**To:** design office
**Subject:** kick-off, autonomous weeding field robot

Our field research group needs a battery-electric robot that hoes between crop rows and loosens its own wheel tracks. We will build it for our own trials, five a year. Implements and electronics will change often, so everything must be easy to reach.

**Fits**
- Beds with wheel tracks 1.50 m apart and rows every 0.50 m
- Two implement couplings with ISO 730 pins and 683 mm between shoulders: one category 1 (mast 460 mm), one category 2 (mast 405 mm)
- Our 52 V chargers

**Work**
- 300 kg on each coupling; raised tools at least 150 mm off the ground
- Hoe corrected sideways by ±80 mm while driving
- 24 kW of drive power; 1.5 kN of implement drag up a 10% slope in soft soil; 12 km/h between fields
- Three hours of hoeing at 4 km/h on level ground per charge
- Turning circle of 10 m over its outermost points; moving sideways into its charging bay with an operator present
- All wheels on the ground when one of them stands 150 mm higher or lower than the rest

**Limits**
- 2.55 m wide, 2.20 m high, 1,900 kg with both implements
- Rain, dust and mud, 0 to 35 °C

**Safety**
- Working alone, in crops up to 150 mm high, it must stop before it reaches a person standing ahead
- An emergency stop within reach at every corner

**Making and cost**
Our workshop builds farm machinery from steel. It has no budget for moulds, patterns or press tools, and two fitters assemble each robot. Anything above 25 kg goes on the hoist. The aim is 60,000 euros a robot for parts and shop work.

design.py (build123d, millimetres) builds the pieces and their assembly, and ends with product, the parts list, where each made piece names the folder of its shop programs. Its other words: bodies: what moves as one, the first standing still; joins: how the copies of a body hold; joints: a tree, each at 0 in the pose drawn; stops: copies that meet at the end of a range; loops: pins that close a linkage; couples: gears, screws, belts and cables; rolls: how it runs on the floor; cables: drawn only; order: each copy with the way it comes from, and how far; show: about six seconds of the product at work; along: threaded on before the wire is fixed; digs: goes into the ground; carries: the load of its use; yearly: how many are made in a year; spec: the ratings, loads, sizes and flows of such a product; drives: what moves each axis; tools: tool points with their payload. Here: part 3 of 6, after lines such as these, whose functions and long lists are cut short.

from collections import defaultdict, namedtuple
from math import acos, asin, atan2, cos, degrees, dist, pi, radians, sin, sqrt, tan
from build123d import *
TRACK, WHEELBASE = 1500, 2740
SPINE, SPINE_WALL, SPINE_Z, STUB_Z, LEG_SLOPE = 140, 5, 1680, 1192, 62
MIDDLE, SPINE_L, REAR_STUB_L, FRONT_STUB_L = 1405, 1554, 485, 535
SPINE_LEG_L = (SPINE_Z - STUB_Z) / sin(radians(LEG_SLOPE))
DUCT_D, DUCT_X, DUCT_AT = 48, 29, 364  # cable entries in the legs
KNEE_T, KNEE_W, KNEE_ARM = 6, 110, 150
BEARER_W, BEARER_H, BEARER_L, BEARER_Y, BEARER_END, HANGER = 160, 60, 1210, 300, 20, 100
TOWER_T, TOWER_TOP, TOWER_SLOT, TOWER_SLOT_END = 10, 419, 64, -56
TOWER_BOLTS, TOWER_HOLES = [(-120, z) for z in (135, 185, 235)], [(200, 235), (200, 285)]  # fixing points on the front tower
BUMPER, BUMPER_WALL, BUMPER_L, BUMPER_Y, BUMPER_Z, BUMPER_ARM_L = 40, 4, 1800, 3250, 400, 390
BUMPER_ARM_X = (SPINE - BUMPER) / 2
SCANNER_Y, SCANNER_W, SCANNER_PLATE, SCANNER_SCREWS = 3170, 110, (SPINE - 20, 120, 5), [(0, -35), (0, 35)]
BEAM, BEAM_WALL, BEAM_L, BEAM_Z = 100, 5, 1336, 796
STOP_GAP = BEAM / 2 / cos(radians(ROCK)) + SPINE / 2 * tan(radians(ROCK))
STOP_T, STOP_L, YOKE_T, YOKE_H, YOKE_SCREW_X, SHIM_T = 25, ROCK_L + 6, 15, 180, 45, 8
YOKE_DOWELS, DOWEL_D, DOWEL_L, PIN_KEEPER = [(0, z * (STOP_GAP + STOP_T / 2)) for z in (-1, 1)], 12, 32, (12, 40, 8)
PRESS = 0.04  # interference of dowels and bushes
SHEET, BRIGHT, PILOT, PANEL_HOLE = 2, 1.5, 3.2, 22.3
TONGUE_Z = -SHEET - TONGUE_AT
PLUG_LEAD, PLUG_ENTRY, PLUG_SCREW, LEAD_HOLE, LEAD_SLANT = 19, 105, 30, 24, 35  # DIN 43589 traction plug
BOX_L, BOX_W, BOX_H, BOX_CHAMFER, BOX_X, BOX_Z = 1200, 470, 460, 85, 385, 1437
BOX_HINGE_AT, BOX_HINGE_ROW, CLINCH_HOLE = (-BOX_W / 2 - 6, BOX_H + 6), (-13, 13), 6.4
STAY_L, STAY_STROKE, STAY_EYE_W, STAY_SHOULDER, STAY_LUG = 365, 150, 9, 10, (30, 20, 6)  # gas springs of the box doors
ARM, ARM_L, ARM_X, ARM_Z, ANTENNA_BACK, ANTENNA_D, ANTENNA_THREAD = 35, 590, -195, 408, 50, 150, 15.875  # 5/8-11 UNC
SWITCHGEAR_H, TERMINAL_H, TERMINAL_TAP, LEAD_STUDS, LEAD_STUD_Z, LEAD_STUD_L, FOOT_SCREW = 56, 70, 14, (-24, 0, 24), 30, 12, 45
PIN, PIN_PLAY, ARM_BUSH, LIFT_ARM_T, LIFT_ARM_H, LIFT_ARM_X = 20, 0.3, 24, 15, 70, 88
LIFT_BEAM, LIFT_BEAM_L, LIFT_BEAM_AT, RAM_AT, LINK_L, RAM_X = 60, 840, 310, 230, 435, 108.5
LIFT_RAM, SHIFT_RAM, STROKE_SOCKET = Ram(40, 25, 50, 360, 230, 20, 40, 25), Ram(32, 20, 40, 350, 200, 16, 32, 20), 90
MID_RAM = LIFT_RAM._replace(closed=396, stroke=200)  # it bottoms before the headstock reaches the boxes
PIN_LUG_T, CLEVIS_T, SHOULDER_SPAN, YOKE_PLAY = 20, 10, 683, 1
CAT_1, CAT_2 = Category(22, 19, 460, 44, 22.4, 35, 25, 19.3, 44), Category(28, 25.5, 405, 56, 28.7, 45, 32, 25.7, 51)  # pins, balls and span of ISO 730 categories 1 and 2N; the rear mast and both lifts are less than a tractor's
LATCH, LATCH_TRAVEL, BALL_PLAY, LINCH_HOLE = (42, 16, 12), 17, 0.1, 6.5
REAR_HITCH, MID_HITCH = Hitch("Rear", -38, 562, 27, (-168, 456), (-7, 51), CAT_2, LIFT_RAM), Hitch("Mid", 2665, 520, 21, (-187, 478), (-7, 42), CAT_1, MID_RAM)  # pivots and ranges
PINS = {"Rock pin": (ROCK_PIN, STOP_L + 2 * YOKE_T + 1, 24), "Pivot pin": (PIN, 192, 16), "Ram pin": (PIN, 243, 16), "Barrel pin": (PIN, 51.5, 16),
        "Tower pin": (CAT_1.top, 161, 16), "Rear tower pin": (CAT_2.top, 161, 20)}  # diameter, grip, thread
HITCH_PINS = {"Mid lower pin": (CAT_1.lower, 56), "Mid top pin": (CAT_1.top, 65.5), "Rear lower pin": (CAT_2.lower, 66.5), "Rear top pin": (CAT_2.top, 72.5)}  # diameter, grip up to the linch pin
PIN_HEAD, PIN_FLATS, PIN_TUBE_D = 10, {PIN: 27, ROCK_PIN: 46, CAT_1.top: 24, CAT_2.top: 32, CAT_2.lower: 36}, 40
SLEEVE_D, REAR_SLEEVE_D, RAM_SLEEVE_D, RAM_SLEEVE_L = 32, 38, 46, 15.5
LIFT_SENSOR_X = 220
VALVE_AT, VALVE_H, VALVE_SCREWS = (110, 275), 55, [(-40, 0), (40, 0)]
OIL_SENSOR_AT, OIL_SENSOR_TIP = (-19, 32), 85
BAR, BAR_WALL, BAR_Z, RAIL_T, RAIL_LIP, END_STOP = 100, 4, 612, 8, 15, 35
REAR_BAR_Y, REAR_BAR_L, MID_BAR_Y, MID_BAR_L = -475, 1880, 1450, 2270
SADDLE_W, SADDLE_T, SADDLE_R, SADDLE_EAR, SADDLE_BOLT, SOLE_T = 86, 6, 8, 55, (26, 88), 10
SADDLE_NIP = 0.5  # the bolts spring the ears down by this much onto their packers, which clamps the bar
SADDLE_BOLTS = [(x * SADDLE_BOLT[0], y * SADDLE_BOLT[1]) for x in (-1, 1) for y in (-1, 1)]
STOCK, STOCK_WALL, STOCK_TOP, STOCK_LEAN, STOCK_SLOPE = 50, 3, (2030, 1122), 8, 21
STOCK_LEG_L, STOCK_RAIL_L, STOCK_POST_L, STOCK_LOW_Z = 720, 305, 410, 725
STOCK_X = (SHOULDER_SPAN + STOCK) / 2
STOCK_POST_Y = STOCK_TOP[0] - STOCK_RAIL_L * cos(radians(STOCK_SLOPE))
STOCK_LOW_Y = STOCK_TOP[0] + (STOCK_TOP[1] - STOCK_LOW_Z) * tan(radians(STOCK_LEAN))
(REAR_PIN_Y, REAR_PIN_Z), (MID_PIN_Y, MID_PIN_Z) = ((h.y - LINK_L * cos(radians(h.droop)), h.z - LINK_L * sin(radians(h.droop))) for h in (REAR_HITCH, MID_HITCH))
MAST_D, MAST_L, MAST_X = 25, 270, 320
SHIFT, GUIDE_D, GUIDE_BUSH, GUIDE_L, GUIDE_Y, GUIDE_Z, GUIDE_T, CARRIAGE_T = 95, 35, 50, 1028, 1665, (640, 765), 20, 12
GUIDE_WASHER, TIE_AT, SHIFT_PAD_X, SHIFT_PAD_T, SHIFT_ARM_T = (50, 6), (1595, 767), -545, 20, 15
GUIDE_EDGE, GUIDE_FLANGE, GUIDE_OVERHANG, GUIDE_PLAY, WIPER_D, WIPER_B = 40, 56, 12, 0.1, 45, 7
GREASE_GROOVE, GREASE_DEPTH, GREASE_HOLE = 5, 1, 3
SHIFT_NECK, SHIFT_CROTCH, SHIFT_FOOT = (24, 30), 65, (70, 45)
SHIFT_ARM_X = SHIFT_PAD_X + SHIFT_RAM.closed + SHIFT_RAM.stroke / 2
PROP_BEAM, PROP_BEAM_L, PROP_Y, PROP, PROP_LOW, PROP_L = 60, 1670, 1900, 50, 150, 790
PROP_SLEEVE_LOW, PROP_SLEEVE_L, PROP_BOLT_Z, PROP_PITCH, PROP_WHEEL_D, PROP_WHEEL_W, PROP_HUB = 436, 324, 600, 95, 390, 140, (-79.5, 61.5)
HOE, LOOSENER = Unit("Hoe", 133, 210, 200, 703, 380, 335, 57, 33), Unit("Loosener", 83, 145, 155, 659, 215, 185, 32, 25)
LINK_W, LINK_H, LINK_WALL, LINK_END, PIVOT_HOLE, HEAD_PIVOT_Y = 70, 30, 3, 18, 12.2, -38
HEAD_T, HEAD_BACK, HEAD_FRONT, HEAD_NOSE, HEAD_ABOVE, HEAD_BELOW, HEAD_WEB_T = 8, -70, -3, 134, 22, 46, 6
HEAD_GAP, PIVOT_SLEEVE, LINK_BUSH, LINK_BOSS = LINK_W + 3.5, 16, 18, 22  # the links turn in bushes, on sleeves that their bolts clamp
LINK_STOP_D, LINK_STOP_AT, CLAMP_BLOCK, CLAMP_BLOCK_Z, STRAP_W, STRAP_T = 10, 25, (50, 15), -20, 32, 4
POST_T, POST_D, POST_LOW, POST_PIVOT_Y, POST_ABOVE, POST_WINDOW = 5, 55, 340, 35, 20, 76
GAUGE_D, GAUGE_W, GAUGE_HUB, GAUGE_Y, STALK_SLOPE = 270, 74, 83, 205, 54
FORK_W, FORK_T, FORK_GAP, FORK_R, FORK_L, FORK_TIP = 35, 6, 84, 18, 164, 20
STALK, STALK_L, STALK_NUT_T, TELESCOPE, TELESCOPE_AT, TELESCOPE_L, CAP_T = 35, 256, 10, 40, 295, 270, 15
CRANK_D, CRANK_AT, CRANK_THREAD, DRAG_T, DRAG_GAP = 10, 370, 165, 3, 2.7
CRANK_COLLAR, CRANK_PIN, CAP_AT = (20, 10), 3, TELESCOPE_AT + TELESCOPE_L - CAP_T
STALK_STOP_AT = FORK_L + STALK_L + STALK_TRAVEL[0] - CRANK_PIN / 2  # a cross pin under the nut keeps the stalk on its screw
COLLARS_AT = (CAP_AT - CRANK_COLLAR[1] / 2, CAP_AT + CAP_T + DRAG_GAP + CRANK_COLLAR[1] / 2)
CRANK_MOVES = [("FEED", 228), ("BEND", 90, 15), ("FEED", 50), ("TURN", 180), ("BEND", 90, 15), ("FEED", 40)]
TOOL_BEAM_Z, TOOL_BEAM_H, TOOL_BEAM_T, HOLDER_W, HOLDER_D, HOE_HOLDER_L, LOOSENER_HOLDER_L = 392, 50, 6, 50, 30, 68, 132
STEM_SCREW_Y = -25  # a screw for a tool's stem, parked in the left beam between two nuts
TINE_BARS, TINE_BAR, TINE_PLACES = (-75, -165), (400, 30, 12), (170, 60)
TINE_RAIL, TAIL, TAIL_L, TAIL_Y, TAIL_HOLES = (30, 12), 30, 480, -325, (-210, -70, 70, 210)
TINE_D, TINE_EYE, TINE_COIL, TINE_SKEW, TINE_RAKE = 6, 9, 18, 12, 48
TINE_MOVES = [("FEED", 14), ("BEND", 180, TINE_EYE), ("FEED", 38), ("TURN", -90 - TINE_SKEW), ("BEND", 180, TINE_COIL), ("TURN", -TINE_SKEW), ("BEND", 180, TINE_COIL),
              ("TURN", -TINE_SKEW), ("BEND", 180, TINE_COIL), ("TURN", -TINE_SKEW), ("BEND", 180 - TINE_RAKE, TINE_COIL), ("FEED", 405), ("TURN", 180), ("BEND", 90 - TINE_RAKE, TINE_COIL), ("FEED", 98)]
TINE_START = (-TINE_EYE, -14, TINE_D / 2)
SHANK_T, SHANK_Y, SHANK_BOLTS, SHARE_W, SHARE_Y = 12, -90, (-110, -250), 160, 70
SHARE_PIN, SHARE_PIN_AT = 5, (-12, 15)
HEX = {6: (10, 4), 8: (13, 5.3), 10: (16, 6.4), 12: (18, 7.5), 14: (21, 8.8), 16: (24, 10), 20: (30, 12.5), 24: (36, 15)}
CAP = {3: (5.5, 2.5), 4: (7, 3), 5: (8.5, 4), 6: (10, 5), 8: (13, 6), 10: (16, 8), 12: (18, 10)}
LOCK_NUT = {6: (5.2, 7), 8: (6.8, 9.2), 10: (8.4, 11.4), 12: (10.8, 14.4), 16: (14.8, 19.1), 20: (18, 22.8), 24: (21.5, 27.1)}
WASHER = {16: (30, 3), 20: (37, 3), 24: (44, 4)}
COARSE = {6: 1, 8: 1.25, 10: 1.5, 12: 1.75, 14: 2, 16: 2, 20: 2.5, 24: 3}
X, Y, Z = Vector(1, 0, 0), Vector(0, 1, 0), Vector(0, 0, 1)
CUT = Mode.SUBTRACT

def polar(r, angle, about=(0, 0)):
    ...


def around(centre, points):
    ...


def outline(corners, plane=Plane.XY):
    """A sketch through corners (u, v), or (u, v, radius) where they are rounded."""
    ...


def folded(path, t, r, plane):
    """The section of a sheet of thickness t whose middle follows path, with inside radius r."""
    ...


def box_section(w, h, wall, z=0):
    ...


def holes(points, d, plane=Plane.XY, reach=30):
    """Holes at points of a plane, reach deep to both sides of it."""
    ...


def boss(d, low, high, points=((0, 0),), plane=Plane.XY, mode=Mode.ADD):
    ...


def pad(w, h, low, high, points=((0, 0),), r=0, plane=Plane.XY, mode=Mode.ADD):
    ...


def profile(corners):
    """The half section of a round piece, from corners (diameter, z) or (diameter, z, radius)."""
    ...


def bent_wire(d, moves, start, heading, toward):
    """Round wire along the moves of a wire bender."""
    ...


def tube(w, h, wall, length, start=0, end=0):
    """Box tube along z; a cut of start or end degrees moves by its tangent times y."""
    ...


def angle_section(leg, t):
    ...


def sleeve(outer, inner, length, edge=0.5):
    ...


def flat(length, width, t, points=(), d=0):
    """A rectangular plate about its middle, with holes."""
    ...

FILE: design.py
# Hitches

def make_lift_arm():
    with BuildPart() as arm:
        end, r = LIFT_BEAM / 2 - LIFT_BEAM_AT, LIFT_ARM_H / 2
        extrude(outline([(r, r, r - 5), (-RAM_AT, r), (end, LIFT_BEAM / 2 - 8), (end, 8 - LIFT_BEAM / 2), (-RAM_AT, -r), (r, -r, r - 5)]), LIFT_ARM_T / 2, both=True)
        holes([(0, 0)], ARM_BUSH)
        holes([(-RAM_AT, 0)], PIN + PIN_PLAY)
    return arm.part


def make_arm_bush():
    return sleeve(ARM_BUSH + PRESS, PIN + 0.04, LIFT_ARM_T, 0.3)


def make_lift_beam():
    with BuildPart() as beam:
        add(tube(LIFT_BEAM, LIFT_BEAM, 5, LIFT_BEAM_L))
        holes([(0, LIFT_BEAM_L / 2 + LIFT_SENSOR_X + s * FOOT_SCREW) for s in (-1, 1)], 4, Plane.YZ.offset(LIFT_BEAM / 2), 10)  # for the sensor of the lift angle
    return beam.part


def latch_middle(category):
    return 0.22 * category.ball + LATCH[0] / 2, 0.3 * category.ball + LATCH[1] / 2


def make_hook(category):
    with BuildPart() as hook:
        root, half, r, (u, v) = LINK_L - LIFT_BEAM_AT - LIFT_BEAM / 2, LIFT_BEAM / 2 - 4, category.ball / 2 + BALL_PLAY, latch_middle(category)
        length, high, wide = LATCH
        extrude(outline([(root, half), (root - 14, v + high, 8), (r - 8, v + high), (r - 8, r + 8), (-r - 12, r + 8, 6), (-r - 24, 0, 40), (-r - 12, -r - 24, 35), (25, -r - 26, 40), (60, -half, 15), (root, -half)]), category.hook_t / 2, both=True)
        Sphere(r, rotation=(90, 0, 0), mode=CUT)
        boss(2 * r, -3 * r, 0, plane=Plane.XZ, mode=CUT)  # the jaw is open upward
        pad(length + LATCH_TRAVEL, high + 0.2, -wide / 2 - 0.1, wide / 2 + 0.1, [(u + LATCH_TRAVEL / 2, v)], mode=CUT)
        pad(8 + LATCH_TRAVEL, 2 * high, -3.1, 3.1, [(u + (length + LATCH_TRAVEL) / 2 - 4, v + high)], mode=CUT)
    return hook.part


def make_hook_latch(category):
    with BuildPart() as latch:
        (u, v), (length, high, wide) = latch_middle(category), LATCH
        nose, tail = u - length / 2, u + length / 2
        extrude(outline([(nose, v - high / 2), (tail, v - high / 2), (tail, v + high / 2), (nose + 5, v + high / 2), (nose, v + 2)]), wide / 2, both=True)
        Sphere(category.ball / 2 + BALL_PLAY, mode=CUT)
        pad(8, high, -3, 3, [(tail - 4, v + high - 2)])
        boss(22, -3, 3, [(tail - 4, v + high + 14)])  # pull ring; the spring behind the latch is left out
        holes([(tail - 4, v + high + 14)], 15)
    return latch.part


def make_hitch_ball(category):
    with BuildPart() as ball:
        Sphere(category.ball / 2)
        Box(category.ball + 2, category.ball + 2, category.ball_w, mode=Mode.INTERSECT)
        Hole(category.bore / 2)
    return ball.part


def pin_tube(length):
    """Carries a pin between two plates; a screw in its side keeps the pin from turning."""
    with BuildPart() as piece:
        boss(PIN_TUBE_D, -length / 2, length / 2)
        Hole((PIN + 0.5) / 2)
        holes([(0, 0)], 10, Plane.XZ.offset(PIN_TUBE_D / 2), PIN_TUBE_D / 2)
    return piece.part


def make_pivot_tube():
    return pin_tube(SPINE)


def make_ram_tube():
    return pin_tube(2 * LIFT_ARM_X - LIFT_ARM_T)


def link_sleeve(d, category):
    return sleeve(d, category.top + 0.5, (SPINE - category.top_w - YOKE_PLAY) / 2)


def make_link_sleeve():
    return link_sleeve(SLEEVE_D, CAT_1)


def make_rear_link_sleeve():
    return link_sleeve(REAR_SLEEVE_D, CAT_2)


def make_ram_sleeve():
    return sleeve(RAM_SLEEVE_D, PIN + PIN_PLAY, RAM_SLEEVE_L)


def make_valve_block():
    with BuildPart() as block:
        pad(110, 60, 0, VALVE_H, r=3)
        boss(32, 30, 70, [(-22, 30), (22, 30)], Plane.XZ)  # solenoids: raise, and lower with float
        boss(14, 15, VALVE_H, VALVE_SCREWS, mode=CUT)
        holes(VALVE_SCREWS, 9)
    return block.part


def make_twin_valve_block():
    with BuildPart() as block:
        add(make_valve_block())
        boss(32, -70, -30, [(-22, 30), (22, 30)], Plane.XZ)  # solenoids of the side shift's section
        boss(18, 55, OIL_SENSOR_TIP, [OIL_SENSOR_AT], Plane.YZ)  # sensor of the oil's pressure and temperature
    return block.part


def pin_thread(name):
    """Diameter, pitch, start and end of a pin's thread."""
    _, grip, thread = PINS[name]
    return thread, COARSE[thread], -grip - WASHER[thread][1] / 2 - 1.5 * COARSE[thread], -grip - WASHER[thread][1] - round(LOCK_NUT[thread][1] + 4)


def head_flats(d):
    """For a spanner, or for a keeper beside the head."""
    pad(10, d + 12, 0, PIN_HEAD, [(s * (PIN_FLATS[d] / 2 + 5), 0) for s in (-1, 1)], mode=CUT)


def pin(name):
    with BuildPart() as piece:
        d, grip, _ = PINS[name]
        thread, pitch, start, tip = pin_thread(name)
        shank, relief, land = d - 0.06, thread - 1.5 * pitch, start + 1.5 * pitch  # the land centres the washer
        revolve(profile([(0, PIN_HEAD), (d + 10, PIN_HEAD), (d + 12, PIN_HEAD - 1), (d + 12, 0), (shank, 0), (shank, 0.5 - grip), (shank - 1, -grip), (thread, -grip), (thread, land),
                         (relief, land), (relief, start), (thread, start), (thread, tip + 2), (thread - 4, tip), (0, tip)]))
        head_flats(d)
    return piece.part


def hitch_pin(name):
    with BuildPart() as piece:
        d, grip = HITCH_PINS[name]
        shank, tip = d - 0.06, -grip - 18
        revolve(profile([(0, PIN_HEAD), (d + 10, PIN_HEAD), (d + 12, PIN_HEAD - 1), (d + 12, 0), (shank, 0), (shank, tip + 4), (d - 4, tip), (0, tip)]))
        holes([(0, -grip - LINCH_PIN_HEAD / 2)], LINCH_HOLE, Plane.YZ)
        if d in PIN_FLATS:
            head_flats(d)
    return piece.part


LINCH_PIN_D = 6  # pin diameter
LINCH_PIN_L = 42  # length under the head
LINCH_PIN_HEAD = 10.5  # head diameter
LINCH_PIN_TALL = 9  # head height
LINCH_PIN_RING = 48  # ring, outside diameter
LINCH_PIN_WIRE = 3.4  # ring wire


def make_linch_pin_pin():
    with BuildPart() as pin:
        with Locations((0, 0, LINCH_PIN_TALL / 2)):
            Cylinder(LINCH_PIN_HEAD / 2, LINCH_PIN_TALL)
        fillet(pin.edges().filter_by(GeomType.CIRCLE).sort_by(Axis.Z)[-1], 0.25 * LINCH_PIN_HEAD)
        with Locations((0, 0, -LINCH_PIN_L / 2)):
            Cylinder(LINCH_PIN_D / 2, LINCH_PIN_L)
        chamfer(pin.edges().filter_by(GeomType.CIRCLE).sort_by(Axis.Z)[0], 0.6 * LINCH_PIN_D, 0.25 * LINCH_PIN_D)  # the tapered tip
        with Locations(Location((0, 0, LINCH_PIN_TALL / 2), (0, 90, 0))):
            Cylinder(LINCH_PIN_WIRE / 2 + 0.15, LINCH_PIN_HEAD + 1, mode=Mode.SUBTRACT)  # the ring's ends turn in this hole
    return pin.part


def make_linch_pin_ring():
    r = (LINCH_PIN_RING - LINCH_PIN_WIRE) / 2
    out = (LINCH_PIN_HEAD + LINCH_PIN_WIRE) / 2
    down = sqrt(r * r - out * out)  # from the hole to the ring's middle
    lean = asin((LINCH_PIN_D + LINCH_PIN_WIRE + 0.1) / 2 / (down + r))  # closed, the ring rests on the pin's side
    with BuildPart() as ring:
        with BuildLine(Plane.XZ) as path:  # the two ends are bent straight into the head
            Line((0.5, 0), (out, 0))
            ThreePointArc((out, 0), (0, -down - r), (-out, 0))
            Line((-out, 0), (-0.5, 0))
            fillet([v for v in path.vertices() if abs(v.X) > 1], 1.5 * LINCH_PIN_WIRE)
        with BuildSketch(Plane((0.5, 0, 0), z_dir=(1, 0, 0))):
            Circle(LINCH_PIN_WIRE / 2)
        sweep(path=path.wires()[0])
    return Pos(0, 0, LINCH_PIN_TALL / 2) * Rot(degrees(lean), 0, 0) * ring.part


def make_rock_pin():
    return pin("Rock pin")


def make_pivot_pin():
    return pin("Pivot pin")


def make_ram_pin():
    return pin("Ram pin")


def make_barrel_pin():
    return pin("Barrel pin")


def make_tower_pin():
    return pin("Tower pin")


def make_rear_tower_pin():
    return pin("Rear tower pin")


def make_mid_lower_pin():
    return hitch_pin("Mid lower pin")


def make_mid_top_pin():
    return hitch_pin("Mid top pin")


def make_rear_lower_pin():
    return hitch_pin("Rear lower pin")


def make_rear_top_pin():
    return hitch_pin("Rear top pin")


def ram_eye(ram, way):
    boss(ram.eye, -ram.eye_w / 2, ram.eye_w / 2, plane=Plane.XZ)
    pad(26, ram.eye_w - 2, -ram.rod / 2, ram.rod / 2, [(13 * way, 0)])
    holes([(0, 0)], ram.pin + 0.1, Plane.XZ)


def ram_ports(ram):
    return 48, ram.stroke + 40


def ram_barrel(ram):
    with BuildPart() as barrel:
        boss(ram.tube, 24, ram.closed - 36, plane=Plane.YZ)
        boss(20, 0, ram.tube / 2 + 14, [(x, 0) for x in ram_ports(ram)])
        boss(ram.bore, 36, 64 + ram.stroke, plane=Plane.YZ, mode=CUT)
        boss(ram.rod + 0.1, 40, ram.closed, plane=Plane.YZ, mode=CUT)
        ram_eye(ram, 1)
    return barrel.part


def ram_rod(ram):
    with BuildPart() as rod:
        boss(ram.rod, 40 - ram.closed, -22, plane=Plane.YZ)
        boss(ram.bore - 0.1, 36 - ram.closed, 64 - ram.closed, plane=Plane.YZ)
        ram_eye(ram, -1)
    return rod.part


def make_lift_barrel():
    return ram_barrel(LIFT_RAM)


def make_lift_rod():
    return ram_rod(LIFT_RAM)


def make_mid_lift_barrel():
    return ram_barrel(MID_RAM)


def make_mid_lift_rod():
    return ram_rod(MID_RAM)


def make_shift_barrel():
    with BuildPart() as barrel:
        add(ram_barrel(SHIFT_RAM))
        boss(20, SHIFT_RAM.bore / 2 + 1, SHIFT_RAM.tube / 2 + 14, [(STROKE_SOCKET, 0)])  # keyed socket of the stroke transducer
    return barrel.part


def make_shift_rod():
    return ram_rod(SHIFT_RAM)


def top_link(category):
    with BuildPart() as link:
        boss(22, 0, LINK_L, plane=Plane.XZ)
        boss(34, 120, LINK_L - 100, plane=Plane.XZ)
        boss(42, LINK_L - 100, LINK_L - 88, plane=Plane.XZ)  # lock nut
        boss(50, -13, 13, [(0, 0), (-LINK_L, 0)], Plane.YZ)
        boss(36, -category.top_w / 2, category.top_w / 2, [(0, 0), (-LINK_L, 0)], Plane.YZ)
        holes([(0, 0), (-LINK_L, 0)], category.top_bore, Plane.YZ)
    return link.part


def make_mid_top_link():
    return top_link(CAT_1)


def make_rear_top_link():
    return top_link(CAT_2)


# Toolbars and headstocks

def toolbar(length):
    with BuildPart() as bar:
        extrude(box_section(BAR, BAR, BAR_WALL), length)
        holes([(0, END_STOP), (0, length - END_STOP)], 13, Plane.XZ.offset(-BAR / 2), 10)
    return bar.part


def make_rear_toolbar():
    return toolbar(REAR_BAR_L)


def make_mid_toolbar():
    return toolbar(MID_BAR_L)


def make_rear_rail():
    return flat(REAR_BAR_L, BAR + 2 * RAIL_LIP, RAIL_T)


def make_mid_rail():
    return flat(MID_BAR_L, BAR + 2 * RAIL_LIP, RAIL_T)


def make_bar_cap():
    with BuildPart() as cap:
        pad(BAR, BAR, 0, 5, r=2 * BAR_WALL)
        extrude(box_section(BAR - 2 * BAR_WALL, BAR - 2 * BAR_WALL, BAR_WALL / 2), -20)  # its ribs are drawn pressed flat
    return cap.part


def make_saddle():
    with BuildPart() as saddle:
        y, z = (BAR + SADDLE_T) / 2 + 0.3, SADDLE_T / 2
        half = [(BAR / 2 + SADDLE_EAR, z + SADDLE_NIP), (y, z + SADDLE_NIP), (y, BAR + z)]
        extrude(folded(half + [(-u, v) for u, v in half[::-1]], SADDLE_T, SADDLE_R, Plane.YZ), SADDLE_W / 2, both=True)
        holes(SADDLE_BOLTS, 13)
    return saddle.part


def make_saddle_sole():
    return flat(SADDLE_W, BAR + 2 * SADDLE_EAR, SOLE_T, SADDLE_BOLTS, 13)


def make_saddle_packer():
    return flat(SADDLE_W, 34, RAIL_T, [(-SADDLE_BOLT[0], 0), (SADDLE_BOLT[0], 0)], 14)


def make_rear_clevis():
    with BuildPart() as plate:
        top = BAR_Z - RAIL_T - SOLE_T - REAR_PIN_Z
        extrude(outline([(-50, top), (50, top), (36, -36, 30), (-36, -36, 30)]), CLEVIS_T / 2, both=True)
        holes([(0, 0)], CAT_2.lower + PIN_PLAY)
    return plate.part


def make_rear_mast_lug():
    with BuildPart() as plate:
        foot = BAR_Z + BAR - REAR_PIN_Z - CAT_2.mast
        extrude(outline([(-42, foot), (42, foot), (26, 30, 24), (-26, 30, 24)]), CLEVIS_T / 2, both=True)
        holes([(0, 0)], CAT_2.top + PIN_PLAY)
    return plate.part


TOP_MITRE, REAR_MITRE = (90 + STOCK_SLOPE - STOCK_LEAN) / 2, (90 - STOCK_SLOPE) / 2


def make_headstock_leg():
    return tube(STOCK, STOCK, STOCK_WALL, STOCK_LEG_L, 0, TOP_MITRE)


def make_headstock_rail():
    return tube(STOCK, STOCK, STOCK_WALL, STOCK_RAIL_L, -TOP_MITRE, REAR_MITRE)


def make_headstock_post():
    return tube(STOCK, STOCK, STOCK_WALL, STOCK_POST_L, -REAR_MITRE)


def make_headstock_tie():
    with BuildPart() as tie:
        extrude(box_section(STOCK, STOCK, STOCK_WALL), SHOULDER_SPAN)
        holes([(0, 40)], 6, Plane.XZ.offset(STOCK / 2), 5)  # vent
    return tie.part


def make_headstock_sill():
    with BuildPart() as sill:
        start = STOCK_POST_Y + STOCK / 2
        add(tube(STOCK, STOCK, STOCK_WALL, STOCK_LOW_Y - STOCK / 2 / cos(radians(STOCK_LEAN)) - start, 0, STOCK_LEAN))
        holes([(0, 40)], 6, Plane.XZ.offset(-STOCK / 2), 5)  # vent
    return sill.part


def make_mid_pin_lug():
    with BuildPart() as plate:
        upper, lower = (polar(s, STOCK_LEAN - 90, (STOCK_TOP[0] - MID_PIN_Y - 12, STOCK_TOP[1] - MID_PIN_Z)) for s in (STOCK_LEG_L - 90, STOCK_LEG_L - 8))
        extrude(outline([(*upper, 6), (upper[0] + 45, upper[1], 20), (32, 22, 25), (32, -32, 25), (-20, -32, 30), (*lower, 6)]), PIN_LUG_T / 2, both=True)
        holes([(0, 0)], CAT_1.lower + PIN_PLAY)
    return plate.part


def make_mid_mast_lug():
    with BuildPart() as plate:
        y, z, half = STOCK_LOW_Y - MID_PIN_Y, STOCK_LOW_Z - MID_PIN_Z - CAT_1.mast, STOCK / 2
        extrude(outline([(y - half + 6, z + half), (y + half, z + half), (y + half, z - half + 6), (y + half + 25, z - half + 6), (42, -2, 25), (0, 42, 25)]), CLEVIS_T / 2, both=True)
        holes([(0, 0)], CAT_1.top + PIN_PLAY)
    return plate.part


def make_hose_mast():
    with BuildPart() as mast:
        boss(MAST_D, 0, MAST_L)
        Hole(MAST_D / 2 - 2)
    return mast.part


def make_guide_plate():
    with BuildPart() as plate:
        front = STOCK_POST_Y - STOCK / 2 - GUIDE_Y
        top = GUIDE_Z[1] - GUIDE_Z[0]
        extrude(outline([(front, -GUIDE_EDGE), (front, top + GUIDE_EDGE), (-GUIDE_EDGE, top + GUIDE_EDGE, 25), (-GUIDE_EDGE, -GUIDE_EDGE, 25)]), GUIDE_T / 2, both=True)
        holes([(0, 0), (0, top)], GUIDE_BUSH)
        for edge in (-GUIDE_EDGE, top + GUIDE_EDGE):  # grease ways
            holes([(0, 0)], 6, Plane.XZ.offset(-edge), GUIDE_EDGE)
    return plate.part


def guide_bush_section():
    """From the face on which its flange seats; each end is bored for a wiper."""
    top, low, bore, seat, tail, wiper = GUIDE_OVERHANG, -GUIDE_T - GUIDE_OVERHANG, GUIDE_D + GUIDE_PLAY, GUIDE_BUSH + PRESS, GUIDE_BUSH - 0.4, WIPER_D - PRESS
    inside = [(bore, top - WIPER_B), (wiper, top - WIPER_B), (wiper, top - 0.5), (WIPER_D + 1, top)]
    outside = [(GUIDE_FLANGE, top), (GUIDE_FLANGE, 0), (seat, 0), (seat, -GUIDE_T), (tail, -GUIDE_T - 1), (tail, low + 0.5), (tail - 1, low)]
    return inside + outside + [(d, -GUIDE_T - z) for d, z in inside[::-1]]


GREASE_FROM, GREASE_TO = -(GUIDE_T + GREASE_GROOVE) / 2, -(GUIDE_T - GREASE_GROOVE) / 2
GREASE_INNER, GREASE_OUTER = GUIDE_D + 2 * GREASE_DEPTH, GUIDE_BUSH - 2 * GREASE_DEPTH


def make_guide_bush():
    """Grease passes from the nipple round the outer groove and through two holes to the inner one, however the bush is turned."""
    with BuildPart() as bush:
        revolve(profile(guide_bush_section()))
        for low, high in ((GUIDE_D, GREASE_INNER), (GREASE_OUTER, GUIDE_FLANGE)):
            revolve(profile([(low, GREASE_FROM), (high, GREASE_FROM), (high, GREASE_TO), (low, GREASE_TO)]), mode=CUT)
        holes([(0, -GUIDE_T / 2)], GREASE_HOLE, Plane.XZ)
    return bush.part


def make_guide_wiper():
    with BuildPart() as wiper:
        revolve(profile([(WIPER_D, 0), (WIPER_D, -WIPER_B), (WIPER_D - 3, -WIPER_B), (WIPER_D - 3, -2), (GUIDE_D + 2, -2), (GUIDE_D, 2), (GUIDE_D, 3), (GUIDE_D + 1, 3), (GUIDE_D + 5, 0)]))
    return wiper.part


def make_guide_rod():
    with BuildPart() as rod:
        boss(GUIDE_D, -CARRIAGE_T, GUIDE_L + CARRIAGE_T)
        for z in (-CARRIAGE_T, GUIDE_L + CARRIAGE_T):
            holes([(0, 0)], 12, Plane.XY.offset(z), 34)
    return rod.part


def make_guide_washer():
    with BuildPart() as washer:
        boss(GUIDE_WASHER[0], 0, GUIDE_WASHER[1])
        Hole(6.5)
    return washer.part


def make_carriage_plate():
    with BuildPart() as plate:
        y, low, high = GUIDE_Y - MID_BAR_Y - BAR, GUIDE_Z[0] - BAR_Z, GUIDE_Z[1] - BAR_Z
        extrude(outline([(0, 22), (40, 22, 10), (70, low - 35, 10), (y + 35, low - 35, 20), (y + 35, high + 36, 20), (8, high + 36, 10), (-25, BAR), (0, BAR)]), CARRIAGE_T / 2, both=True)
        holes([(y, low), (y, high)], GUIDE_D + PIN_PLAY)
    return plate.part


def make_carriage_tie():
    with BuildPart() as tie:
        extrude(box_section(STOCK, STOCK, 4), GUIDE_L)
        holes([(0, 40)], 6, Plane.XZ.offset(STOCK / 2), 5)  # vent
    return tie.part


def make_shift_pad():
    return flat(44, 36, SHIFT_PAD_T, [(0, 0)], 12)


def make_shift_arm():
    """A wishbone: its legs push and pull on the two guide plates, so that the tie's wall isn't bent."""
    with BuildPart() as arm:
        root, (neck, throat), (along, across) = STOCK_POST_Y - STOCK / 2 - MID_BAR_Y - BAR / 2, SHIFT_NECK, SHIFT_FOOT
        legs = []
        for s in (-1, 1):
            end = s * (STOCK_X - GUIDE_T / 2) - SHIFT_ARM_X
            legs.append([(s * neck, -22, 15), (s * neck, throat, 20), (end, root - across), (end, root - 8), (end - s * 8, root), (end - s * along, root)])
        extrude(outline(legs[1] + [(0, SHIFT_CROTCH, 20)] + legs[0][::-1]), -SHIFT_ARM_T)
        holes([(0, 0)], 12)
    return arm.part


def make_shoulder_screw():
    with BuildPart() as screw:
        boss(24, 0, 11)
        boss(SHIFT_RAM.pin, -SHIFT_RAM.eye_w, 0)
        boss(12, -SHIFT_RAM.eye_w - 18, -SHIFT_RAM.eye_w)
        with BuildSketch(Plane.XY.offset(11)):
            RegularPolygon(4, 6, major_radius=False)
        extrude(amount=-6, mode=CUT)
    return screw.part


def make_prop_beam():
    with BuildPart() as beam:
        extrude(box_section(PROP_BEAM, PROP_BEAM, 4), PROP_BEAM_L / 2, both=True)
        holes([(0, 0)], 6, Plane.XZ.offset(PROP_BEAM / 2), 6)  # vent
    return beam.part

def make_prop_sleeve():
    with BuildPart() as piece:
        extrude(box_section(PROP_BEAM, PROP_BEAM, 4), PROP_SLEEVE_L)
        holes([(0, PROP_BOLT_Z - PROP_SLEEVE_LOW)], PIVOT_HOLE, Plane.XZ)
    return piece.part


def make_prop_stalk():
    with BuildPart() as stalk:
        extrude(box_section(PROP, PROP, 4), PROP_L)
        holes([(0, PROP_BOLT_Z - PROP_LOW + k * PROP_PITCH) for k in range(-2, 4)], PIVOT_HOLE, Plane.XZ)
        holes([(0, PROP_WHEEL_D / 2 - PROP_LOW)], PIN + PIN_PLAY, Plane.YZ)
    return stalk.part


def dished_rim(d, width, bore, hub):
    with BuildPart() as rim:
        half = width / 2
        dish = [(bore + 22, 14), (0.55 * d, 10), (0.62 * d, 1.5), (d - 14, 1.5), (d - 4, half + 2), (d + 14, half + 2), (d + 14, half), (d, half)]
        revolve(profile([(bore, hub[1]), (bore + 22, hub[1])] + dish + [(u, -v) for u, v in dish[::-1]] + [(bore + 22, hub[0]), (bore, hub[0])]))
    return rim.part


def small_tyre(d, width, rim_d, rim_w, shoulder, grooves=()):
    with BuildPart() as tyre:
        half = [(rim_d, rim_w / 2), (rim_d + 16, rim_w / 2), (rim_d + 28, width / 2), (d, width / 2, shoulder)]
        revolve(profile(half + [(c[0], -c[1], *c[2:]) for c in half[::-1]]))
        for z in grooves:
            revolve(profile([(d - 12, z - 2), (d + 2, z - 2), (d + 2, z + 2), (d - 12, z + 2)]), mode=CUT)
    return tyre.part


def make_prop_rim():
    return dished_rim(216, 112, PIN + 0.04, PROP_HUB)


def make_prop_tyre():
    with BuildPart() as tyre:
        add(small_tyre(PROP_WHEEL_D, PROP_WHEEL_W, 216, 112, 45, (-36, -12, 12, 36)))
        with PolarLocations(PROP_WHEEL_D / 2, 36, 5):
            Box(9, 5, PROP_WHEEL_W, mode=CUT)
    return tyre.part


def make_gauge_rim():
    return dished_rim(196, 62, 12.1, (-GAUGE_HUB / 2, GAUGE_HUB / 2))


def make_gauge_tyre():
    return small_tyre(GAUGE_D, GAUGE_W, 196, 62, 20)


# Weeding units

def link_stops(unit):
    """The two cross rods that the lower link meets at the ends of its swing."""
    pivot, off = (HEAD_PIVOT_Y, unit.head_top - unit.spread), (LINK_H + LINK_STOP_D) / 2
    return [polar(off, 180 + angle + side, polar(LINK_STOP_AT, 180 + angle, pivot)) for angle, side in ((unit.down, 90), (-unit.up, -90))]


def head_cheek(unit):
    with BuildPart() as cheek:
        top, low, lip = unit.head_top + HEAD_ABOVE, unit.head_top - unit.spread - HEAD_BELOW, RAIL_LIP + 0.5
        slot = [(BAR + 3, 14), (BAR + 3, 0), (BAR + lip, 0), (BAR + lip, -RAIL_T - 2), (-lip, -RAIL_T - 2), (-lip, 0), (HEAD_FRONT, 0)]
        extrude(outline([(HEAD_FRONT, top, 5), (HEAD_BACK, top, 10), (HEAD_BACK, low, 10), (-15, low, 10), (0, -62, 15), (HEAD_NOSE, -26, 8), (HEAD_NOSE, 14, 5)] + slot), HEAD_T / 2, both=True)
        holes([(HEAD_PIVOT_Y, unit.head_top - k * unit.spread) for k in (0, 1)], PIVOT_HOLE)
        holes(link_stops(unit), LINK_STOP_D + 0.2)
    return cheek.part


def link(unit):
    with BuildPart() as piece:
        extrude(box_section(LINK_W, LINK_H, LINK_WALL, -LINK_END), unit.link + 2 * LINK_END)
        holes([(0, 0), (0, unit.link)], LINK_BOSS + 0.2, Plane.YZ, LINK_W)
    return piece.part


def strap(unit):
    with BuildPart() as piece:
        pad(STRAP_W, unit.strap, -STRAP_T / 2, STRAP_T / 2, [(0, LINK_END - unit.strap / 2)], 10)
        holes([(0, 0), (0, -unit.spread)], 13)
    return piece.part


def post(unit):
    with BuildPart() as piece:
        x, y = (HEAD_GAP + POST_T) / 2, POST_T / 2
        extrude(folded([(-x, POST_D), (-x, y), (x, y), (x, POST_D)], POST_T, POST_T, Plane.XY), unit.post_pivot + POST_ABOVE - POST_LOW)
        holes([(POST_PIVOT_Y, unit.post_pivot - POST_LOW - k * unit.spread) for k in (0, 1)], PIVOT_HOLE, Plane.YZ, LINK_W)
        sill = GAUGE_D / 2 + (GAUGE_Y - POST_T) * tan(radians(STALK_SLOPE)) - TELESCOPE / 2 / cos(radians(STALK_SLOPE))
        pad(TELESCOPE + 0.4, POST_WINDOW, -POST_T, 0, [(0, sill + POST_WINDOW / 2 - POST_LOW)], plane=Plane.XZ, mode=CUT)
    return piece.part


def tool_beam(unit):
    return flat(unit.beam, TOOL_BEAM_H, TOOL_BEAM_T, [(unit.beam / 2 + STEM_SCREW_Y, 0)], 13)


def make_hoe_cheek():
    return head_cheek(HOE)


def make_loosener_cheek():
    return head_cheek(LOOSENER)


def make_hoe_web():
    return flat(HEAD_GAP, HOE.head_top, HEAD_WEB_T)


def make_loosener_web():
    return flat(HEAD_GAP, LOOSENER.head_top, HEAD_WEB_T)


def make_hoe_link():
    return link(HOE)


def make_loosener_link():
    return link(LOOSENER)


def make_hoe_strap():
    return strap(HOE)


def make_loosener_strap():
    return strap(LOOSENER)


def make_hoe_post():
    return post(HOE)


def make_loosener_post():
    return post(LOOSENER)


def make_hoe_beam():
    with BuildPart() as beam:
        add(tool_beam(HOE))
        holes([(HOE.beam / 2 + y, 0) for y in SHANK_BOLTS], 11)
    return beam.part


def make_loosener_beam():
    return tool_beam(LOOSENER)


def make_hoe_holder():
    return tube(HOLDER_W, HOLDER_D, 3, HOE_HOLDER_L)


def make_loosener_holder():
    return tube(HOLDER_W, HOLDER_D, 3, LOOSENER_HOLDER_L)


def make_clamp_block():
    return flat(HEAD_GAP, *CLAMP_BLOCK, [(0, 0)], 12)


def make_link_stop():
    with BuildPart() as rod:
        Cylinder(LINK_STOP_D / 2, HEAD_GAP + 2 * HEAD_T - 4)
    return rod.part


def make_link_boss():
    with BuildPart() as piece:
        boss(LINK_BOSS, -LINK_W / 2, LINK_W / 2)
        Hole(LINK_BUSH / 2)
    return piece.part


def make_link_bush():
    with BuildPart() as bush:
        boss(LINK_BUSH + PRESS, -16, 0)
        chamfer(bush.edges().sort_by(Axis.Z)[0], 0.5)
        boss(24, 0, 1)
        Hole(PIVOT_SLEEVE / 2 + 0.03)
    return bush.part


def make_pivot_sleeve():
    return sleeve(PIVOT_SLEEVE, PIVOT_HOLE, HEAD_GAP - 0.3, 0.3)


def make_telescope():
    with BuildPart() as piece:
        add(tube(TELESCOPE, TELESCOPE, 2, TELESCOPE_L))
        holes([(0, TELESCOPE_L - CAP_T / 2), (0, STALK_STOP_AT - TELESCOPE_AT)], 6.6, Plane.YZ)
    return piece.part


def make_telescope_cap():
    with BuildPart() as cap:
        pad(TELESCOPE - 4.6, TELESCOPE - 4.6, 0, CAP_T, r=4)
        holes([(0, 0)], CRANK_D + 0.5)
        holes([(0, CAP_T / 2)], 6, Plane.YZ)
    return cap.part


def make_drag_washer():
    with BuildPart() as washer:
        boss(20, 0, DRAG_T)
        Hole(CRANK_D / 2)
    return washer.part


def make_crank_collar():
    with BuildPart() as collar:
        boss(CRANK_COLLAR[0], -CRANK_COLLAR[1] / 2, CRANK_COLLAR[1] / 2)
        Hole(CRANK_D / 2 + 0.1)
        chamfer(collar.edges().filter_by(GeomType.CIRCLE), 0.3)
        holes([(0, 0)], CRANK_PIN, Plane.YZ)
    return collar.part


def make_wheel_stalk():
    with BuildPart() as stalk:
        add(tube(STALK, STALK, 3, STALK_L))
        holes([(0, STALK_STOP_AT - FORK_L)], 6.6, Plane.YZ)  # the stop pin is driven through here
    return stalk.part


def make_stalk_nut():
    with BuildPart() as nut:
        pad(STALK - 4, STALK - 4, 0, STALK_NUT_T, r=4)
        holes([(0, 0)], CRANK_D)
    return nut.part


def make_crank():
    with BuildPart() as crank:
        add(bent_wire(CRANK_D, CRANK_MOVES, (0, 0, 0), Z, -Y))
        holes([(0, z - CRANK_AT) for z in (STALK_STOP_AT, *COLLARS_AT)], CRANK_PIN, Plane.YZ)
    return crank.part


def make_fork():
    with BuildPart() as fork:
        x, z = (FORK_GAP + FORK_T) / 2, FORK_L - FORK_T / 2
        extrude(folded([(-x, -FORK_TIP), (-x, z), (x, z), (x, -FORK_TIP)], FORK_T, FORK_R - FORK_T / 2, Plane.XZ), FORK_W / 2, both=True)
        holes([(0, 0)], PIVOT_HOLE, Plane.YZ, FORK_GAP)
    return fork.part


def make_tine_bar():
    return flat(*TINE_BAR, [(s * x, 0) for x in TINE_PLACES for s in (-1, 1)], 10)


def make_tine_rail():
    return flat(TINE_RAIL[0], TINE_BARS[0] - TAIL_Y, TINE_RAIL[1])


def make_tail_bar():
    with BuildPart() as bar:
        extrude(angle_section(TAIL, 3), TAIL_L / 2, both=True)
        holes([(17, z) for z in TAIL_HOLES], 13, Plane.XZ)
    return bar.part


def make_tine():
    return bent_wire(TINE_D, TINE_MOVES, TINE_START, Y, X)


def make_hoe_shank():
    with BuildPart() as shank:
        top, low, tail = TOOL_BEAM_Z - 5, TOOL_BEAM_Z - TOOL_BEAM_H + 5, SHANK_BOLTS[1] - SHANK_Y - 20
        extrude(outline([(tail, top), (18, top, 25), (0, 150, 200), (8, 50, 50), (SHARE_Y - 30, 22), (SHARE_Y, 22), (SHARE_Y, 8), (-18, 8, 60), (-30, 150, 200), (-18, low, 12), (tail, low)]), SHANK_T / 2, both=True)
        holes([(y - SHANK_Y, TOOL_BEAM_Z - TOOL_BEAM_H / 2) for y in SHANK_BOLTS], 10)
        holes(around((SHARE_Y, 0), [SHARE_PIN_AT]), SHARE_PIN)
    return shank.part


def make_hoe_share():
    with BuildPart() as share:
        half = SHARE_W / 2
        extrude(outline([(0, 75), (half, -45), (half - 25, -55), (0, -30), (25 - half, -55), (-half, -45)], Plane.XY.offset(3)), 4, taper=60)  # bevelled edges
        pad(SHANK_T + 8, 34, 5, 26, [(0, -8)], 2)
        pad(SHANK_T, 30, 8, 22, [(0, -15)], mode=CUT)  # the wedge socket is drawn parallel
        holes([SHARE_PIN_AT], SHARE_PIN, Plane.YZ)
    return share.part


# Fasteners

def hexagon(across, height):
    with BuildSketch() as sketch:
        RegularPolygon(across / 2, 6, major_radius=False)
    extrude(sketch.sketch, height)


def make_bolt(d, length):
    with BuildPart() as bolt:
        hexagon(*HEX[round(d)])
        boss(d, -length, 0)
    return bolt.part


def make_cap_screw(d, length):
    with BuildPart() as screw:
        boss(CAP[d][0], 0, d)
        boss(d, -length, 0)
        with BuildSketch(Plane.XY.offset(d)):
            RegularPolygon(CAP[d][1] / 2, 6, major_radius=False)
        extrude(amount=-0.55 * d, mode=CUT)
    return screw.part


def make_lock_nut(d):
    with BuildPart() as nut:
        hexagon(HEX[d][0], LOCK_NUT[d][0])
        boss(0.9 * HEX[d][0], *LOCK_NUT[d])
        Hole(d / 2)
    return nut.part


def make_jam_nut(d):
    with BuildPart() as nut:
        hexagon(HEX[d][0], LOCK_NUT[d][0])
        Hole(d / 2)
    return nut.part


def make_washer(d):
    with BuildPart() as washer:
        boss(WASHER[d][0], 0, WASHER[d][1])
        Hole((d + 1) / 2)
    return washer.part


def make_clinch_nut():
    with BuildPart() as nut:
        boss(8.7, 0, 2)
        boss(CLINCH_HOLE, -0.9, 0)
        Hole(2.5)
    return nut.part


def make_dowel():
    with BuildPart() as dowel:
        boss(DOWEL_D, 0, DOWEL_L)
        chamfer(dowel.edges().filter_by(GeomType.CIRCLE), 1)
    return dowel.part


def make_spring_pin(d):
    return sleeve(d + PRESS, 0.6 * d, 20, 0.2)  # drawn closed, as it sits


def make_stay_screw():
    with BuildPart() as screw:
        boss(10, 0, 4.5)
        boss(6, -STAY_SHOULDER, 0)
        boss(5, -STAY_SHOULDER - 9.5, -STAY_SHOULDER)
        with BuildSketch(Plane.XY.offset(4.5)):
            RegularPolygon(1.5, 6, major_radius=False)
        extrude(amount=-2.5, mode=CUT)
    return screw.part


GREASE_NIPPLE_D = 6  # thread, major diameter
GREASE_NIPPLE_DEEP = 5.5  # length of the thread
GREASE_NIPPLE_AF = 7  # hexagon, across flats
GREASE_NIPPLE_BODY = 3  # height of the hexagon
GREASE_NIPPLE_ANGLE = 0  # the head's lean from the thread's axis
GREASE_NIPPLE_Z = 3  # height at which the head's axis leaves the thread's
GREASE_NIPPLE_OUT = 0  # along the head's axis to its foot
GREASE_NIPPLE_HEAD = 6.5  # diameter of the head's bead, which the coupler grips


def make_grease_nipple_nipple():
    lean = radians(GREASE_NIPPLE_ANGLE)
    along = (sin(lean), 0, cos(lean))
    with BuildPart() as nipple:
        Cylinder(GREASE_NIPPLE_D / 2, GREASE_NIPPLE_DEEP, align=(Align.CENTER, Align.CENTER, Align.MAX))
        chamfer(nipple.edges().group_by(Axis.Z)[0], 0.6)
        with BuildSketch():
            RegularPolygon(GREASE_NIPPLE_AF / 2, 6, major_radius=False, rotation=30)  # a flat faces +x
        extrude(amount=GREASE_NIPPLE_BODY)
        with BuildSketch(Plane(origin=(0, 0, GREASE_NIPPLE_Z), x_dir=(along[2], 0, -along[0]), z_dir=(0, -1, 0))):  # half the head
            f = GREASE_NIPPLE_OUT
            Polygon((0, 0), (3, 0), (3, f), (2.45, f + 1.4), (2.45, f + 2.8), (GREASE_NIPPLE_HEAD / 2, f + 3.8), (GREASE_NIPPLE_HEAD / 2, f + 4.9), (1.6, f + 7.5), (0, f + 7.5), align=None)
        revolve(axis=Axis((0, 0, GREASE_NIPPLE_Z), along))
        with Locations(Plane(origin=(0, 0, GREASE_NIPPLE_Z), x_dir=(along[2], 0, -along[0]), z_dir=along).offset(GREASE_NIPPLE_OUT + 7.5)):
            Cylinder(1, 1, mode=Mode.SUBTRACT)
            with Locations((0, 0, -0.9)):
                Sphere(0.9)  # the ball that closes it
        with Locations((0, 0, -GREASE_NIPPLE_DEEP)):
            Cylinder(1.25, GREASE_NIPPLE_DEEP + GREASE_NIPPLE_Z, align=(Align.CENTER, Align.CENTER, Align.MIN), mode=Mode.SUBTRACT)
    return nipple.part


EYE_BOLT_D, EYE_BOLT_L, EYE_COLLAR, EYE_OUTER, EYE_INNER = 8, 13, (20, 6), 36, 20  # DIN 580 M8


def make_eye_bolt():
    with BuildPart() as bolt:
        collar, high = EYE_COLLAR
        revolve(profile([(0, -EYE_BOLT_L), (EYE_BOLT_D - 1.5, -EYE_BOLT_L), (EYE_BOLT_D, 0.75 - EYE_BOLT_L), (EYE_BOLT_D, 0), (collar, 0), (collar, high / 2), (4.5, high), (0, high)]))
        with Locations(Location((0, 0, EYE_OUTER / 2), (90, 0, 0))):
            Torus((EYE_OUTER + EYE_INNER) / 4, (EYE_OUTER - EYE_INNER) / 4)
    return bolt.part


def make_set_screw():
    with BuildPart() as screw:
        revolve(profile([(0, 0), (4, 0), (4, -5.25), (2.5, -6), (0, -6)]))
        with BuildSketch():
            RegularPolygon(1, 6, major_radius=False)
        extrude(amount=-2.5, mode=CUT)
    return screw.part


def make_sheet_screw():
    with BuildPart() as screw:
        revolve(profile([(0, 3.5), (5.2, 3.5), (8, 2), (8, 0), (4.2, 0), (4.2, -9.6), (0.8, -13), (0, -13)]))
    return screw.part


def make_tine_bolt():
    with BuildPart() as bolt:
        hexagon(15, 9.2)
        boss(22.3, 0, 2)
        boss(10, -20, 0)
    return bolt.part


def make_antenna_bolt():
    return make_bolt(ANTENNA_THREAD, 50.8)


# Layout: every copy with its place, its body and its joins, in the order of assembly

PLACES, BODIES = defaultdict(list), defaultdict(list, frame=[])
JOINS, JOINTS, LOOPS, STOPS, COUPLES, DRIVES, WHEELS, TOOLS, CABLES = ([] for _ in range(9))
HANGING = {}  # where the weeding units hang when their hitch is up


def at(x=0, y=0, z=0, up=Z, along=None):
    return Location(Plane((x, y, z), x_dir=along if along is not None else Y if abs(up.X) > 0.9 else X, z_dir=up))


def side(x, y, z):
    """A plate drawn in side view."""
    return at(x, y, z, X, Y)


def end_on(x, y, z):
    """A plate drawn in rear view."""
    return at(x, y, z, -Y, X)


def heading(angle):
    return Vector(0, *polar(1, angle))


class Rig:
    """A sub-assembly that is built aside. With hand -1 its copies lie in mirror image across its own x = 0."""

    def __init__(self, name, body="frame", frame=Location(), hand=1, inner=Location(), steps=None):
        self.name, self.body, self.frame, self.hand, self.inner = name, body, frame, hand, inner
        self.steps = [] if steps is None else steps

    def aside(self, name, place=Location(), body=None):
        return Rig(f"{self.name} {name}", body or self.body, self.frame, self.hand, self.inner * place)

    def moved(self, place=Location(), body=None):
        return Rig(self.name, body or self.body, self.frame, self.hand, self.inner * place, self.steps)

    def spot(self, *point):
        x, y, z = (self.inner * Pos(*point)).position
        return (self.frame * Pos(self.hand * x, y, z)).position

    def point(self, *point):
        return [round(v, 3) for v in self.spot(*point)]

    def way(self, vector):
        return [round(v, 9) for v in self.spot(*vector) - self.spot(0, 0, 0)]

    def put(self, piece, places, way=None, travel=150, even="y", together=False, then=None, **joins):
        """Copies of a piece, which leave along way or their own z, and then by a second move. even: the axis across which the piece is its own mirror image."""
        names, ways = [], defaultdict(list)
        for place in places if isinstance(places, list) else [places]:
            plane = Plane(place)
            x, z = (Vector(self.way(v)) * (self.hand if even == axis else 1) for v, axis in ((plane.x_dir, "x"), (plane.z_dir, "z")))
            PLACES[piece].append(Location(Plane(self.spot(*plane.origin), x_dir=x, z_dir=z)))
            names.append(f"{piece}-{len(PLACES[piece])}")
            ways[tuple(self.way(plane.z_dir if way is None else way))].append(names[-1])
            JOINS.extend([names[-1], other, kind] for kind, others in joins.items() for other in ([others] if isinstance(others, str) else others))
        BODIES[self.body] += names
        if together:
            self.steps[-1]["put"] += names
        elif then is not None:
            self.steps += [{"put": copies, "path": [[travel * u for u in v], self.way(then)]} for v, copies in ways.items()]
        else:
            self.steps += [{"put": copies, "from": list(v), "travel": travel} for v, copies in ways.items()]
        return names if isinstance(places, list) else names[0]

    def take(self, other, *moves, **more):
        """Fits a sub-assembly, which leaves its place by these moves."""
        first = {"from": self.way(moves[0].normalized()), "travel": moves[0].length} if len(moves) == 1 else {"path": [self.way(m) for m in moves]}
        self.steps += [{"group": other.name, "steps": other.steps}, {"put": ["@" + other.name], **first, **more}]

    def screws(self, piece, face, points, travel=40, then=None):
        return self.put(piece, [face * Pos(*p) for p in points], travel=travel, then=then)

    def bolts(self, piece, nut, face, points, grip, sunk=0, then=None):
        names = self.screws(piece, face, points, grip + 35 + sunk, then)
        self.put(nut, [face * Pos(*p, -grip) * Rot(180, 0, 0) for p in points], travel=40 + sunk)
        return names

    def pin(self, piece, middle):
        _, grip, thread = PINS[piece]
        self.put(piece, middle * Pos(0, 0, grip / 2), travel=grip + 40)
        self.put(f"Washer M{thread}", middle * at(z=-grip / 2, up=-Z), travel=40)
        self.put(f"Lock nut M{thread}", middle * at(z=-grip / 2 - WASHER[thread][1], up=-Z), travel=40)

    def linch_pin(self, piece, head, pin):
        d, grip = HITCH_PINS[piece]
        seat = head * at(d / 2, 0, -grip - LINCH_PIN_HEAD / 2, X, -Y)
        self.put("Linch ring", seat, travel=30, snap=self.put("Linch pin", seat, travel=50, rests=pin))  # sold with the ring sprung into its head
        self.steps[-1]["turn"] = {"at": self.moved(seat).point(0, 0, LINCH_PIN_TALL / 2), "axis": self.moved(seat).way(X), "angle": 170}  # the ring swings shut over the pin's end

    def hitch_pin(self, piece, head):
        self.linch_pin(piece, head, self.put(piece, head, travel=HITCH_PINS[piece][1] + 25))

    def keeper(self, head, d, lug):
        """A block beside the flat of a pin's head, so that the pin doesn't turn in its lugs."""
        self.put("Lug keeper", head * Pos(-(PIN_FLATS[d] + PIN_KEEPER[0] + PIN_PLAY) / 2, 0, PIN_KEEPER[2] / 2), travel=30, weld=lug)

    def pin_screw(self, place):
        """The screw in the side of a pin tube, with its lock nut."""
        self.put("Jam nut M10", place * at(y=-PIN_TUBE_D / 2, up=-Y), travel=30)
        self.put("Bolt M10x20", place * at(y=-PIN / 2 - 20 + 0.03, up=-Y), travel=30)

    def fitting(self, piece, face, wall, then=None):
        name = self.put(piece, face, travel=60)
        self.put("Panel nut", face * at(z=-wall, up=-Z), travel=35 if then is None else 50, then=then)
        return name

    def locks(self, kind, faces, keepers):
        """Quarter-turn locks in this door, whose gasket presses their tongues on the keepers. Gives the turns that free the door."""
        turned = {}
        for number, (face, keeper) in enumerate(zip(faces, keepers), 1):
            spindle = self.moved(face, f"{self.body} lock {number}")
            self.put(f"{kind} lock", face, travel=60)
            spindle.put(f"{kind} lock spindle", at(), together=True)
            self.put("Panel nut", face * at(z=-SHEET, up=-Z), travel=40)
            tongue = spindle.put("Lock tongue", at(), -Z, 20)
            spindle.put("Cap screw M6x10", at(z=TONGUE_Z - 3, up=-Z), travel=20)
            spindle.joint(spindle.body, self.body, spindle.body, (0, 0, -10), Z, range=[0, 90], holds_by=[tongue, keeper])
            turned[spindle.body] = 90
        return turned

    def plug(self, face, panel):
        self.put("Lead grommet", [face * Pos(s * PLUG_LEAD, PLUG_ENTRY) for s in (-1, 1)], travel=20, even="x", snap=panel)
        self.put("Power socket", face, travel=60, even="x")
        self.put("Power plug", face, even="x", together=True)
        self.screws("Sheet screw", face * Pos(0, 0, 3), [(0, -PLUG_SCREW), (0, PLUG_SCREW)], 60)

    def joint(self, name, on, moves, point, axis, kind="hinge", **more):
        JOINTS.append({"name": name, "type": kind, "on": on, "moves": moves, "at": self.point(*point), "axis": self.way(axis), **more})


def build_frame(robot):
    frame = robot.aside("frame")
    spine = frame.put("Spine", at(0, MIDDLE - SPINE_L / 2, SPINE_Z, Y))
    stubs = []
    for turn, piece, length in ((0, "Rear stub", REAR_STUB_L), (180, "Front stub", FRONT_STUB_L)):
        knee = frame.moved(Pos(0, MIDDLE, SPINE_Z) * Rot(0, 0, turn) * Pos(0, -SPINE_L / 2, 0))
        foot = -heading(LEG_SLOPE) * SPINE_LEG_L
        leg = knee.put("Spine leg", at(*foot, heading(LEG_SLOPE)), -Y, weld=spine)
        stubs.append(knee.put(piece, at(*(foot - Y * length), Y), -Y, weld=leg))
        for s in (-1, 1):
            knee.put("Knee plate", side(s * (SPINE + KNEE_T) / 2, 0, 0), X * s, weld=[spine, leg])
        MOUTHS.append(robot.moved(knee.inner * Pos(foot - Y * length)))
        DUCT_FACES.append(robot.moved(knee.inner * at(*foot, heading(LEG_SLOPE)) * at(0, SPINE / 2, DUCT_AT, Y)))
    for y in (MIDDLE - BEARER_Y, MIDDLE + BEARER_Y):
        hanger = frame.put("Hanger", at(0, y, BOX_Z), -Z, weld=spine)
        frame.put("Bearer", at(-BEARER_L / 2, y, BOX_Z - BEARER_H / 2, X, -Y), -Z, weld=hanger)
    for y, hitch, piece, stub_tube in ((0, REAR_HITCH, "Rear tower plate", stubs[0]), (WHEELBASE, MID_HITCH, "Front tower plate", stubs[1])):
        tower = frame.moved(Pos(0, y, BEAM_Z))
        plates = [tower.put(piece, side(s * (SPINE + TOWER_T) / 2, 0, 0), X * s, weld=stub_tube) for s in (-1, 1)]
        stops = tower.put("Stop plate", [at(z=s * (STOP_GAP + STOP_T / 2)) for s in (-1, 1)], Y, 300, weld=plates)
        tower.put("Fixed yoke", end_on(0, -(STOP_L + YOKE_T) / 2, 0), -Y, 300, weld=plates + stops)
        frame.put("Pivot tube", side(0, hitch.y, hitch.z), -Z, weld=plates)
        for (_, z), stop in zip(YOKE_DOWELS, stops):
            tower.put("Dowel", at(0, STOP_L / 2 + YOKE_T - DOWEL_L, z, Y), travel=40, press=stop)
        for s, plate in zip((-1, 1), plates):
            frame.put("Ram sleeve", at(s * (SPINE / 2 + TOWER_T), hitch.y + hitch.ram_top[0], hitch.z + hitch.ram_top[1], X * s), weld=plate)
    arms = [frame.put("Bumper arm", at(s * BUMPER_ARM_X, BUMPER_Y + BUMPER / 2 - BUMPER_ARM_L, BUMPER_Z + BUMPER, Y), -Z, weld=plate) for s, plate in zip((-1, 1), plates)]
    frame.put("Scanner plate", at(0, SCANNER_Y, BUMPER_Z + 1.5 * BUMPER + SCANNER_PLATE[2] / 2), weld=arms)
    robot.take(frame, Z * 100)
    for y, piece in ((0, "Valve block"), (WHEELBASE, "Twin valve block")):
        face = side(SPINE / 2 + TOWER_T, y + VALVE_AT[0], BEAM_Z + VALVE_AT[1])
        robot.put(piece, face)
        robot.screws("Cap screw M8x25", face * Pos(0, 0, 15), VALVE_SCREWS, 80)
    robot.put("Bolt M10x20", [at(s * (SPINE / 2 + TOWER_T), WHEELBASE + y, BEAM_Z + z, X * s) for s in (-1, 1) for y, z in TOWER_BOLTS], travel=30)
